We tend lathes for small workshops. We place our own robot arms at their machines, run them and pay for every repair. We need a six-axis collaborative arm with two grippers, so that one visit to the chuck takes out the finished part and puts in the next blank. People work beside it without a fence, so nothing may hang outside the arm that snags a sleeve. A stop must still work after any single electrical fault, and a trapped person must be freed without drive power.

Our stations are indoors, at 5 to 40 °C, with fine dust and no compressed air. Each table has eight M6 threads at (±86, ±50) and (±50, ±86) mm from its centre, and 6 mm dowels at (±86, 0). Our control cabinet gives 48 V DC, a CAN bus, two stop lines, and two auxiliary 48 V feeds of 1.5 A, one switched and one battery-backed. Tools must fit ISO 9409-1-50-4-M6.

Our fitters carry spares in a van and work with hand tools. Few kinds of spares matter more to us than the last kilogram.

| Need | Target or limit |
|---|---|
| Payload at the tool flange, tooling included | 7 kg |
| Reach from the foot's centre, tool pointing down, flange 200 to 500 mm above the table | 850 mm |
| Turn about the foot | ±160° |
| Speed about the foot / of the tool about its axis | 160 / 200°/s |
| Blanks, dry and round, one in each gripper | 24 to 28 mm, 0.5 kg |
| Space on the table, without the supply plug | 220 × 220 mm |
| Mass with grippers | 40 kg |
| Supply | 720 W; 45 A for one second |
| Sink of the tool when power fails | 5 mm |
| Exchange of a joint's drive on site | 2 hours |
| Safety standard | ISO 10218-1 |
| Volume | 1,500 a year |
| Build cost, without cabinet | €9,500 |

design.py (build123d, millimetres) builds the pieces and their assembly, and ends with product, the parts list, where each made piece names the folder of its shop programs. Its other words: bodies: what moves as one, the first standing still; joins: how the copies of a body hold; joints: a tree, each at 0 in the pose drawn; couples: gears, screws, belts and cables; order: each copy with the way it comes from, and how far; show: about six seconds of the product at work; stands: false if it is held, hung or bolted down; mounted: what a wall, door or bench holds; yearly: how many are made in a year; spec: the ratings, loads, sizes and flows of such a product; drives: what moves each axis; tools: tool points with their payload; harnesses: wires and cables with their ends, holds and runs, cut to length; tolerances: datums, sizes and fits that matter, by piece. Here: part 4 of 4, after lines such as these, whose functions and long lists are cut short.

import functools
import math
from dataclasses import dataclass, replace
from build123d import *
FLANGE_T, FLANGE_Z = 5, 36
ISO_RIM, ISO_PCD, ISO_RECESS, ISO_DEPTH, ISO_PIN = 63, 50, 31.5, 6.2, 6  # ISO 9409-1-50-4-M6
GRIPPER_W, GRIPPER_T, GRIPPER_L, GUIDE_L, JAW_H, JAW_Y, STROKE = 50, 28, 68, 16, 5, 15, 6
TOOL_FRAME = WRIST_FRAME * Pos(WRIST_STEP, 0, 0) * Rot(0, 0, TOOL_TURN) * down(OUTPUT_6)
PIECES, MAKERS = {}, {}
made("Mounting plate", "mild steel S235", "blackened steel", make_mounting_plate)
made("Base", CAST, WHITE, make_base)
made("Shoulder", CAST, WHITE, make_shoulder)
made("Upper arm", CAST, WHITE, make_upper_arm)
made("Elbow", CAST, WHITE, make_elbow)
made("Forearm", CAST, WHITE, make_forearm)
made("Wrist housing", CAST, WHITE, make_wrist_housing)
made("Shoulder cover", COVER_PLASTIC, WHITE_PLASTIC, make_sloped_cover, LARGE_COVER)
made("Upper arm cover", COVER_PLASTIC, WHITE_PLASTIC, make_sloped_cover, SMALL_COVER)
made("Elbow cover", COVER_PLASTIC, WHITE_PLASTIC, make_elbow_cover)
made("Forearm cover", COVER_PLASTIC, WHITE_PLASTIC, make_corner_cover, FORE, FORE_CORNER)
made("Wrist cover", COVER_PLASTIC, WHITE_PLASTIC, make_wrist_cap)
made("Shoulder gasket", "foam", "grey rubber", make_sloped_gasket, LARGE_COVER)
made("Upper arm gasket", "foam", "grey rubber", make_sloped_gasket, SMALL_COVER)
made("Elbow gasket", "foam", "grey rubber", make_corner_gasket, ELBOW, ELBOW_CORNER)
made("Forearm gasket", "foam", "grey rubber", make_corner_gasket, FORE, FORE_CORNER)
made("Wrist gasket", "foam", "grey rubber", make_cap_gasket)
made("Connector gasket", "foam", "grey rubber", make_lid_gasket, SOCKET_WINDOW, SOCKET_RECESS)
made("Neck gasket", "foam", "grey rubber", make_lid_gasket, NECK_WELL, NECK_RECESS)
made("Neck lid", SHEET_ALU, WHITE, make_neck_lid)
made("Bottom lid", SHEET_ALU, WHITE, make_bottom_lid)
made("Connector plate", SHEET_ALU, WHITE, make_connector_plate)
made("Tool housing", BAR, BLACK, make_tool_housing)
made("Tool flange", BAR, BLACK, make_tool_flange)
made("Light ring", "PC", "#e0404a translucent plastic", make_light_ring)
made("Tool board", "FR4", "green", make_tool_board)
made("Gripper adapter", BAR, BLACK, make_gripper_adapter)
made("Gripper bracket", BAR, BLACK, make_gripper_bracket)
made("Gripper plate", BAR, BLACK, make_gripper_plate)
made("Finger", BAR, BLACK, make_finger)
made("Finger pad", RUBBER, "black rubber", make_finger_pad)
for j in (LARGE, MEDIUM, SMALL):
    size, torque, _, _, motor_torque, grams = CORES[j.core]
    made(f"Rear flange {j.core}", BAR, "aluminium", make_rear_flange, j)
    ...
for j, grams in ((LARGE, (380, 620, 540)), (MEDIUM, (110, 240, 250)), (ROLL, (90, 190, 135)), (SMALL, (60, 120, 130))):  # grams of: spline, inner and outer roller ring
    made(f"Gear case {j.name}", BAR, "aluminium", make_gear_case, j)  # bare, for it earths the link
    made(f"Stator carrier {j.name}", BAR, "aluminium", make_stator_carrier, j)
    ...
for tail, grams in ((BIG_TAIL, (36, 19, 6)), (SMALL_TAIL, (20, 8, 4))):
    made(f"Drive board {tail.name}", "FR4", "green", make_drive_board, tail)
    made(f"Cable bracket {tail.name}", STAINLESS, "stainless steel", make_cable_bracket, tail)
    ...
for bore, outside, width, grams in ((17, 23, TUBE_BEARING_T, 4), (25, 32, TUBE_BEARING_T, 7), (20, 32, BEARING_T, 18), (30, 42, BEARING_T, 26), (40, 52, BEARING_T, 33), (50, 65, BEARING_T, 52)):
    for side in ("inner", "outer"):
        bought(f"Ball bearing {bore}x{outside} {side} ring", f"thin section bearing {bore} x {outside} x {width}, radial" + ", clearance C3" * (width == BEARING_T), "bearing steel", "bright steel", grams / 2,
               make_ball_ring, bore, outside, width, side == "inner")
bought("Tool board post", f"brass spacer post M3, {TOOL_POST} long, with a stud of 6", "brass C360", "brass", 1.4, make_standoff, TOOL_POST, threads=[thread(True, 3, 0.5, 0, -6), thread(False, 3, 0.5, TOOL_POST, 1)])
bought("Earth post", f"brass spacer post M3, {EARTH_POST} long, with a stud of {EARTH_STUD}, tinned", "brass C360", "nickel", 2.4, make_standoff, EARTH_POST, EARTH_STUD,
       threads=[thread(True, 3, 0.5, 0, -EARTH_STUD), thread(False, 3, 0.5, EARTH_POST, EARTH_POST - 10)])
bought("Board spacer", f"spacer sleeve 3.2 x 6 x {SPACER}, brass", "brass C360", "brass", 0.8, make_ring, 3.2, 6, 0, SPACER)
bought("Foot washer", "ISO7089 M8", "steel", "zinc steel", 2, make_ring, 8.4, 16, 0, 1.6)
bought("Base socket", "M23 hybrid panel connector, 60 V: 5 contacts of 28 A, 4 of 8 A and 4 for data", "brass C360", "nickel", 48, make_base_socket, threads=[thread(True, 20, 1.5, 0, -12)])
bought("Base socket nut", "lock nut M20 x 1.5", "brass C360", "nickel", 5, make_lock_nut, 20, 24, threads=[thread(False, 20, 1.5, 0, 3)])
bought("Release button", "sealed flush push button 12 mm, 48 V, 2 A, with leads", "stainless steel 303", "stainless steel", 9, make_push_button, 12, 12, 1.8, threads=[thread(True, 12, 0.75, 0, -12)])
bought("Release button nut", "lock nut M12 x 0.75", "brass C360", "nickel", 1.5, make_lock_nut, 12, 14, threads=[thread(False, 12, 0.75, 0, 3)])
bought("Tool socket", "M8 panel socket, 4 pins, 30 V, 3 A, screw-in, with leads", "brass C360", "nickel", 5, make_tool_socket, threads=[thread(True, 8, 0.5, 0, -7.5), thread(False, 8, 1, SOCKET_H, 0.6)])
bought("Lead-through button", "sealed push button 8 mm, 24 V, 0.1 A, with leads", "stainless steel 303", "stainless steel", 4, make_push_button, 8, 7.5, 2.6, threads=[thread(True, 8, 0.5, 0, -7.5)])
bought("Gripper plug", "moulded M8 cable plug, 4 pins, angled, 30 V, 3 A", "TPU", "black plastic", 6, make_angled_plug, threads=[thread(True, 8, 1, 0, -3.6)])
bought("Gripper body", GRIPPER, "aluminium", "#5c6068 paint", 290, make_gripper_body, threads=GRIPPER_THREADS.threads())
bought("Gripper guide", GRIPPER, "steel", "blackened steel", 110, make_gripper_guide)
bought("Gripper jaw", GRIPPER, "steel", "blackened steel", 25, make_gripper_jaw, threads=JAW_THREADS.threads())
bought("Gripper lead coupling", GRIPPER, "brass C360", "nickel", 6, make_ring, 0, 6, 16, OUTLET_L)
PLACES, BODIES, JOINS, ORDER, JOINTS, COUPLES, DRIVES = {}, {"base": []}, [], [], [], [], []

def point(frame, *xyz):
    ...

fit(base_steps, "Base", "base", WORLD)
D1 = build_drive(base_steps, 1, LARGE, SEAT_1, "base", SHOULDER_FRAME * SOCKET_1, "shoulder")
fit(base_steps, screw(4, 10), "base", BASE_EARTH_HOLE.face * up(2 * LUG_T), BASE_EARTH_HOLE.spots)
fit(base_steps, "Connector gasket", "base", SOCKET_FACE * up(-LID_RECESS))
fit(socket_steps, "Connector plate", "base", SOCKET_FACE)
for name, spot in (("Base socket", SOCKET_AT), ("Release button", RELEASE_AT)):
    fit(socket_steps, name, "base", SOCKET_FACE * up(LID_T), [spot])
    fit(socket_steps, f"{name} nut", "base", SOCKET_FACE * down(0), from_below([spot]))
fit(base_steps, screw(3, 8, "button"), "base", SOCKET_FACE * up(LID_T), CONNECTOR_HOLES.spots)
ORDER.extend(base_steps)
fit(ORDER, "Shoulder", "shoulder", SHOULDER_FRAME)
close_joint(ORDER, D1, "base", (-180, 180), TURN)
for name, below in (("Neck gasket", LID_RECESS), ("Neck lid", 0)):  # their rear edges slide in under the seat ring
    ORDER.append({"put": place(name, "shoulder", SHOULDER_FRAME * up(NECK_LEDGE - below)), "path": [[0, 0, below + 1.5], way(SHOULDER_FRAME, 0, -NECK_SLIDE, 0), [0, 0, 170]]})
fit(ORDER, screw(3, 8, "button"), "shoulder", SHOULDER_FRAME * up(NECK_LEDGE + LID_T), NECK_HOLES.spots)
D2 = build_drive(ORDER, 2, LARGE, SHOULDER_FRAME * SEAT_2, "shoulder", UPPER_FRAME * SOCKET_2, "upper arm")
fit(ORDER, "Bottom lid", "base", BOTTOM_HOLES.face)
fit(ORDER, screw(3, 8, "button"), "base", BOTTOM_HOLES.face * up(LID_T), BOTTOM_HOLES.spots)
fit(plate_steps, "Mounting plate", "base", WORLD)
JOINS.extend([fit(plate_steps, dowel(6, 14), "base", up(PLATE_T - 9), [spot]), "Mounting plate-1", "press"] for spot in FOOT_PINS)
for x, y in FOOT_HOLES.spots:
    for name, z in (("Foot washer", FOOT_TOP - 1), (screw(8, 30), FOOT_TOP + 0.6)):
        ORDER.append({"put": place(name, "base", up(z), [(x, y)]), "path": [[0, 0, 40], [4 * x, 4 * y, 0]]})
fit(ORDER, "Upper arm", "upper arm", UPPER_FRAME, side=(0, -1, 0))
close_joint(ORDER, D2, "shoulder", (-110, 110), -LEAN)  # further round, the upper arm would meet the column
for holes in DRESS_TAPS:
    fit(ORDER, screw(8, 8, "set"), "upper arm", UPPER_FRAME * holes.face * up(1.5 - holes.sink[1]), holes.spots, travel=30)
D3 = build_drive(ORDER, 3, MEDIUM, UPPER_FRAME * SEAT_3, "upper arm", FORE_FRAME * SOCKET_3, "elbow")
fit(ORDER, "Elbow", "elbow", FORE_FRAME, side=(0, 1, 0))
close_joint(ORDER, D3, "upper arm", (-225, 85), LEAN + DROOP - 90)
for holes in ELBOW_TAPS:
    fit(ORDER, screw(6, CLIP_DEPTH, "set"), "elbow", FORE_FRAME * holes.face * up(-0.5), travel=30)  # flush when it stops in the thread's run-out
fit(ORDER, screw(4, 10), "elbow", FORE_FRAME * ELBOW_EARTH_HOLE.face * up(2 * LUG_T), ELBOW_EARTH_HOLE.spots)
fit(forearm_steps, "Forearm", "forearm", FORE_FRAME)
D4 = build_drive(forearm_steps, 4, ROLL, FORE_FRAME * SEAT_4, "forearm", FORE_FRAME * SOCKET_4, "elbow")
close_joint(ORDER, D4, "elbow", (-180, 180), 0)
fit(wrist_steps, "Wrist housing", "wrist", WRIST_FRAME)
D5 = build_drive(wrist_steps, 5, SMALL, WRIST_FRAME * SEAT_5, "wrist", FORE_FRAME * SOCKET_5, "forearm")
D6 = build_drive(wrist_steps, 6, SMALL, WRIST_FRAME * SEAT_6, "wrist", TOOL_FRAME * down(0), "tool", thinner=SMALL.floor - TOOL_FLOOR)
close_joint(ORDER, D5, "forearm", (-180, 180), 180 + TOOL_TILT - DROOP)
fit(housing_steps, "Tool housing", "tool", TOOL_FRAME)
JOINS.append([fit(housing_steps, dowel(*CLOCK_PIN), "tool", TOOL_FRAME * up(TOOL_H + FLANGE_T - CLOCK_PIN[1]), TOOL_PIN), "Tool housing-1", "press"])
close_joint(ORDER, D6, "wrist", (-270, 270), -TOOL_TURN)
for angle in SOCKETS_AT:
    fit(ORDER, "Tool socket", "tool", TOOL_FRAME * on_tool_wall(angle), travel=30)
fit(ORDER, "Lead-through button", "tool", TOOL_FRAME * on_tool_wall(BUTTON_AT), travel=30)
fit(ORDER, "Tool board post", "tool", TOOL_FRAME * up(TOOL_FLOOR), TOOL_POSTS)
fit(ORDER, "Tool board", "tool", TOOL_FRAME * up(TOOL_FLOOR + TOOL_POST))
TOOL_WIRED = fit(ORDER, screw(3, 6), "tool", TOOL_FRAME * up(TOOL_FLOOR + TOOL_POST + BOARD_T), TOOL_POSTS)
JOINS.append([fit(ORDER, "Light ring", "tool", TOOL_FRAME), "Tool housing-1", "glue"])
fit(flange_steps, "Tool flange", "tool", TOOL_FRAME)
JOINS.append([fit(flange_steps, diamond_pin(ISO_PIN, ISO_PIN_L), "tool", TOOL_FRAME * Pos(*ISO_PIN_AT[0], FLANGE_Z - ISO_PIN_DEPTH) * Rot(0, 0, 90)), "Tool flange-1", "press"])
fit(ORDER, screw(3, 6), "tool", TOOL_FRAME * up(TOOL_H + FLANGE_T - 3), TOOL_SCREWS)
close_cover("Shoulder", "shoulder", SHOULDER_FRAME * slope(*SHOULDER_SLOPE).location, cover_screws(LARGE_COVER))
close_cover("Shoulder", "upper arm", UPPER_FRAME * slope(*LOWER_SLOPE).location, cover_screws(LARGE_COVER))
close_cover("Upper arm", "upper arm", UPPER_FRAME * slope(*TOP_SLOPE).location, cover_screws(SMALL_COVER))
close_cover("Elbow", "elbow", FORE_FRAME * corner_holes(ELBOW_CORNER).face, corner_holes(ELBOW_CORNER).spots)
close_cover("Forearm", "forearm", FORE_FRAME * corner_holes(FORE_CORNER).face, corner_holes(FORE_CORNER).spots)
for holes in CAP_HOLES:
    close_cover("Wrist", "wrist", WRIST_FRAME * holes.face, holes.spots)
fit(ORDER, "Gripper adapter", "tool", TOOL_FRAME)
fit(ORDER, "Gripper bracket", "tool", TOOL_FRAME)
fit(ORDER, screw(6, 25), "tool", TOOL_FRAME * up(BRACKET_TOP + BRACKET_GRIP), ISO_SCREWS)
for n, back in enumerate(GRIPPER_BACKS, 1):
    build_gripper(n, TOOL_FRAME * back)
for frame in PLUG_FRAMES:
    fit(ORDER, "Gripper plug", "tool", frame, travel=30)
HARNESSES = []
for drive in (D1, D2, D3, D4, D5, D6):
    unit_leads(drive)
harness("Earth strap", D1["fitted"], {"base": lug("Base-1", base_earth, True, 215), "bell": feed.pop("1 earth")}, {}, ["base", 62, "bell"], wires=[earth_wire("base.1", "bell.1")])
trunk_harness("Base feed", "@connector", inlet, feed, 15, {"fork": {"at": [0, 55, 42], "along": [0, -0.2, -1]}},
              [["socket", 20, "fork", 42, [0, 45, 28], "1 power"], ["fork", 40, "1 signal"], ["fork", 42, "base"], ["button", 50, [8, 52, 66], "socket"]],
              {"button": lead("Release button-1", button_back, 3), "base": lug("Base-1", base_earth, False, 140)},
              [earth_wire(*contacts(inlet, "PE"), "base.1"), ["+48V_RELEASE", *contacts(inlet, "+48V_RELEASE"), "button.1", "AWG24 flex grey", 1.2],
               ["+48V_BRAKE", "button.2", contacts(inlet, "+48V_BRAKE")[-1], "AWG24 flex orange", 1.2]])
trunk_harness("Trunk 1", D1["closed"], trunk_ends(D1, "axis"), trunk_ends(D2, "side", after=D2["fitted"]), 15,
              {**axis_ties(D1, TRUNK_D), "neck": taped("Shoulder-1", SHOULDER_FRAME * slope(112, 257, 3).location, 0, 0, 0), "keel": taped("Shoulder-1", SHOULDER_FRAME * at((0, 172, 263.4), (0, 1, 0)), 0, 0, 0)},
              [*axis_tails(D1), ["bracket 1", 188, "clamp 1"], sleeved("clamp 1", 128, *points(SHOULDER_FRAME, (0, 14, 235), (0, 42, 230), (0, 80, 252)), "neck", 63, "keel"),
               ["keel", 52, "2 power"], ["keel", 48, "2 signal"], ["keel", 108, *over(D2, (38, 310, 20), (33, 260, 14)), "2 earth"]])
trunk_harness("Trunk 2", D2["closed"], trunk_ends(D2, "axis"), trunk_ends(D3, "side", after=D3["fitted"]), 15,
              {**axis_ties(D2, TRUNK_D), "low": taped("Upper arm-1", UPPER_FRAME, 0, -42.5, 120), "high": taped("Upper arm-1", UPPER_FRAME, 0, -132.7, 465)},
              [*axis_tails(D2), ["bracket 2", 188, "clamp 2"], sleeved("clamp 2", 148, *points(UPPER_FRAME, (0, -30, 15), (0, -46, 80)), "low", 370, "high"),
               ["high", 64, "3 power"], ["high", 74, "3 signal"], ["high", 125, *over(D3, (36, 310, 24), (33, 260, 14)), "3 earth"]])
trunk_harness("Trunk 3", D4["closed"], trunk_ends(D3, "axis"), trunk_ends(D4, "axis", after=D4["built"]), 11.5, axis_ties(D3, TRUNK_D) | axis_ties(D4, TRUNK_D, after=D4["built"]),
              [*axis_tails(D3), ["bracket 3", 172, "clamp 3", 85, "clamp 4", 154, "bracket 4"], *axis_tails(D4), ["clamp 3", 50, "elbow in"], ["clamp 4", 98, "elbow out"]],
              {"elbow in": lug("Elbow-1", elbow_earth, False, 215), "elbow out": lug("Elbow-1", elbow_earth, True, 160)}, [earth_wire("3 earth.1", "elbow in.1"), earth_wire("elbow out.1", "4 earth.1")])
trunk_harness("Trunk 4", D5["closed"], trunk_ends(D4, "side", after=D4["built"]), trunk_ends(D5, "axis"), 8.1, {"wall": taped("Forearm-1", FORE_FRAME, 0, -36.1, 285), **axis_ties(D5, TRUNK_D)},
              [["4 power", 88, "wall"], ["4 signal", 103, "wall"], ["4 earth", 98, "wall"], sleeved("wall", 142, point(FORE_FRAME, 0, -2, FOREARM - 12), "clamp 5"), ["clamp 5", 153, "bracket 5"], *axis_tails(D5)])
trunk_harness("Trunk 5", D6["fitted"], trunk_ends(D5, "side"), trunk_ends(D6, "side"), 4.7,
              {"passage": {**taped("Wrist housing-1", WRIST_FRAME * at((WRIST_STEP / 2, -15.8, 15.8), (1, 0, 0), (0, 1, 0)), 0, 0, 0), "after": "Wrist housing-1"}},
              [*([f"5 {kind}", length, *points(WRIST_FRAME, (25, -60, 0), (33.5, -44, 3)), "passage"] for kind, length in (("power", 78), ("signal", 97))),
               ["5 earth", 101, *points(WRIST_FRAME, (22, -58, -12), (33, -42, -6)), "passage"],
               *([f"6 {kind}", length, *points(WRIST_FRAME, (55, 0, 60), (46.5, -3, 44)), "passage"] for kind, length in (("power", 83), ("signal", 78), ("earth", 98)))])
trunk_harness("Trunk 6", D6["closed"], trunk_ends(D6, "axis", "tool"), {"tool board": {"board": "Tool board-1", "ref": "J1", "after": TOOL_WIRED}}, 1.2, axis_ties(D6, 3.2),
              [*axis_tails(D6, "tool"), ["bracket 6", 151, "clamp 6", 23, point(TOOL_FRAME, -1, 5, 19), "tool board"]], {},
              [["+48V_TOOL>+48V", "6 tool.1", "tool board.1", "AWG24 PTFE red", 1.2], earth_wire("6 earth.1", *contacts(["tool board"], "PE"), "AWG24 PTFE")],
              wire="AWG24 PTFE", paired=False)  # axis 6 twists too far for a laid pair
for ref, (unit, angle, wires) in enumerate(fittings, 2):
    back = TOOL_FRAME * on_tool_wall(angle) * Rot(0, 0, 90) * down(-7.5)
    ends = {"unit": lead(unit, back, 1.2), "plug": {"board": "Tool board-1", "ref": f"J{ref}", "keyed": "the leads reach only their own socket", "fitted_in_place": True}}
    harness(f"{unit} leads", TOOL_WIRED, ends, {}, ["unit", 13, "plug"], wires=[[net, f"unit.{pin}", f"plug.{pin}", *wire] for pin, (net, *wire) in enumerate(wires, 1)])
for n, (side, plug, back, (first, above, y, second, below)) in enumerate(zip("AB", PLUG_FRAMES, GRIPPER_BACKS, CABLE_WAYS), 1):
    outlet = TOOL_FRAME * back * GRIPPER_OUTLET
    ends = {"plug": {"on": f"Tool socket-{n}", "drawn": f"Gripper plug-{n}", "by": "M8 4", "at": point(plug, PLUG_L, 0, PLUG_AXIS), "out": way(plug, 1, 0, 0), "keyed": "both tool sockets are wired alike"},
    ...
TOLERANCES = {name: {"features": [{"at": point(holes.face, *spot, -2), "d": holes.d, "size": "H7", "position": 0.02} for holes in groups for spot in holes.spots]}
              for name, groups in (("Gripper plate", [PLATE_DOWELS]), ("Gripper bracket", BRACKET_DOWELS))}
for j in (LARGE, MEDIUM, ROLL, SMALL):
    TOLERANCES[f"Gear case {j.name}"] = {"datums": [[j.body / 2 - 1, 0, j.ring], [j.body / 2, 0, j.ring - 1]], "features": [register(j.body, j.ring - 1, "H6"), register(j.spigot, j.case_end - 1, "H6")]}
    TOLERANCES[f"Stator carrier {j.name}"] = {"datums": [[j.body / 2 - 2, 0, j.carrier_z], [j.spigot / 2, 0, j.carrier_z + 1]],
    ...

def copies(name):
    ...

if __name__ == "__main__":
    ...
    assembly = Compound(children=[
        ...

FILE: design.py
        *copies("Drive board small"),  # Drive board small
        *copies("Cable bracket small"),  # Cable bracket small
        *copies("Wire guide small"),  # Wire guide small
        *copies("Motor encoder ring small"),  # Motor encoder ring small
        *copies("Output encoder ring small"),  # Output encoder ring small
        *copies("Encoder reader small"),  # Encoder reader small
        *copies("Gap pad small"),  # Gap pad small
        *copies("Ball bearing 17x23 inner ring"),  # Ball bearing 17x23 inner ring
        *copies("Ball bearing 17x23 outer ring"),  # Ball bearing 17x23 outer ring
        *copies("Ball bearing 25x32 inner ring"),  # Ball bearing 25x32 inner ring
        *copies("Ball bearing 25x32 outer ring"),  # Ball bearing 25x32 outer ring
        *copies("Ball bearing 20x32 inner ring"),  # Ball bearing 20x32 inner ring
        *copies("Ball bearing 20x32 outer ring"),  # Ball bearing 20x32 outer ring
        *copies("Ball bearing 30x42 inner ring"),  # Ball bearing 30x42 inner ring
        *copies("Ball bearing 30x42 outer ring"),  # Ball bearing 30x42 outer ring
        *copies("Ball bearing 40x52 inner ring"),  # Ball bearing 40x52 inner ring
        *copies("Ball bearing 40x52 outer ring"),  # Ball bearing 40x52 outer ring
        *copies("Ball bearing 50x65 inner ring"),  # Ball bearing 50x65 inner ring
        *copies("Ball bearing 50x65 outer ring"),  # Ball bearing 50x65 outer ring
        *copies("Tool board post"),  # Tool board post
        *copies("Earth post"),  # Earth post
        *copies("Board spacer"),  # Board spacer
        *copies("Foot washer"),  # Foot washer
        *copies("Base socket"),  # Base socket
        *copies("Base socket nut"),  # Base socket nut
        *copies("Release button"),  # Release button
        *copies("Release button nut"),  # Release button nut
        *copies("Tool socket"),  # Tool socket
        *copies("Lead-through button"),  # Lead-through button
        *copies("Gripper plug"),  # Gripper plug
        *copies("Gripper body"),  # Gripper body
        *copies("Gripper guide"),  # Gripper guide
        *copies("Gripper jaw"),  # Gripper jaw
        *copies("Gripper lead coupling"),  # Gripper lead coupling
        *copies("Diamond pin 6x20"),  # Diamond pin 6x20
        *copies("O-ring 19x1"),  # O-ring 19x1
        *copies("Cap screw M6x16 with nylon patch"),  # Cap screw M6x16 with nylon patch
        *copies("O-ring 88x1"),  # O-ring 88x1
        *copies("Dowel pin 3x10"),  # Dowel pin 3x10
        *copies("Cap screw M3x12 with nylon patch"),  # Cap screw M3x12 with nylon patch
        *copies("Cap screw M3x10 with nylon patch"),  # Cap screw M3x10 with nylon patch
        *copies("Cap screw M5x55 with nylon patch"),  # Cap screw M5x55 with nylon patch
        *copies("Cap screw M2x5 with nylon patch"),  # Cap screw M2x5 with nylon patch
        *copies("Cap screw M3x30 with nylon patch"),  # Cap screw M3x30 with nylon patch
        *copies("Cap screw M4x16 with nylon patch"),  # Cap screw M4x16 with nylon patch
        *copies("Cap screw M4x10 with nylon patch"),  # Cap screw M4x10 with nylon patch
        *copies("Button screw M3x8 with nylon patch"),  # Button screw M3x8 with nylon patch
        *copies("Cap screw M5x20 with nylon patch"),  # Cap screw M5x20 with nylon patch
        *copies("Dowel pin 6x14"),  # Dowel pin 6x14
        *copies("Cap screw M8x30 with nylon patch"),  # Cap screw M8x30 with nylon patch
        *copies("Set screw M8x8 with nylon patch"),  # Set screw M8x8 with nylon patch
        *copies("Diamond pin 5x16"),  # Diamond pin 5x16
        *copies("Cap screw M5x16 with nylon patch"),  # Cap screw M5x16 with nylon patch
        *copies("O-ring 66x1"),  # O-ring 66x1
        *copies("Cap screw M3x50 with nylon patch"),  # Cap screw M3x50 with nylon patch
        *copies("Set screw M6x8 with nylon patch"),  # Set screw M6x8 with nylon patch
        *copies("O-ring 14x1"),  # O-ring 14x1
        *copies("Cap screw M4x12 with nylon patch"),  # Cap screw M4x12 with nylon patch
        *copies("O-ring 54x1"),  # O-ring 54x1
        *copies("Cap screw M2x8 with nylon patch"),  # Cap screw M2x8 with nylon patch
        *copies("Cap screw M3x40 with nylon patch"),  # Cap screw M3x40 with nylon patch
        *copies("Cap screw M3x25 with nylon patch"),  # Cap screw M3x25 with nylon patch
        *copies("Diamond pin 4x14"),  # Diamond pin 4x14
        *copies("O-ring 46x1"),  # O-ring 46x1
        *copies("Diamond pin 4x12"),  # Diamond pin 4x12
        *copies("Cap screw M3x14 with nylon patch"),  # Cap screw M3x14 with nylon patch
        *copies("Cap screw M3x6 with nylon patch"),  # Cap screw M3x6 with nylon patch
        *copies("Cap screw M6x25 with nylon patch"),  # Cap screw M6x25 with nylon patch
        *copies("Dowel pin 4x14"),  # Dowel pin 4x14
        *copies("Cap screw M4x8 with nylon patch"),  # Cap screw M4x8 with nylon patch
        *copies("Cap screw M3x16 with nylon patch"),  # Cap screw M3x16 with nylon patch
    ])

product = {
    "name": "Six-axis collaborative robot arm with twin grippers",
    "yearly": 1500,
    "pieces": PIECES,
    "bodies": BODIES,
    "joins": JOINS,
    "joints": JOINTS,
    "couples": COUPLES,
    "drives": DRIVES,
    "tools": [{"on": "Tool flange-1", "at": point(TOOL_FRAME, 0, 0, FLANGE_Z), "payload_kg": 7}],  # at the flange, with the tooling
    "order": ORDER,
    "harnesses": HARNESSES,
    "tolerances": TOLERANCES,
    "stands": False,
    "mounted": ["Mounting plate-1"],
    "show": [
        {"move": {"axis 1": 45, "axis 2": 35, "axis 3": -20, "axis 5": -15, "axis 6": 60}, "seconds": 1.3},
        {"move": {"axis 5": 30, "grip 1": STROKE}, "seconds": 0.7},
        {"move": {"axis 1": -70, "axis 2": 10, "axis 3": -55, "axis 4": 90, "axis 5": -30, "axis 6": -120}, "seconds": 1.6},
        {"move": {"axis 2": 40, "axis 3": -30, "axis 4": 0, "axis 5": 35, "grip 2": STROKE}, "seconds": 1},
        {"move": {"grip 1": 0}, "seconds": 0.3},
        {"move": {"axis 1": 0, "axis 2": 0, "axis 3": 0, "axis 5": 0, "axis 6": 0, "grip 2": 0}, "seconds": 1.3},
    ],
    "spec": {"grams": 30800, "volts": 48, "watts": 720, "mates": [["Tool flange-1", f"PCD {ISO_PCD}"]],
             "loads": [{"on": "Tool flange-1", "newtons": 140, "way": [0, 0, -1], "at": point(TOOL_FRAME, 0, 0, FLANGE_Z)}]},  # the payload at 2 g
}
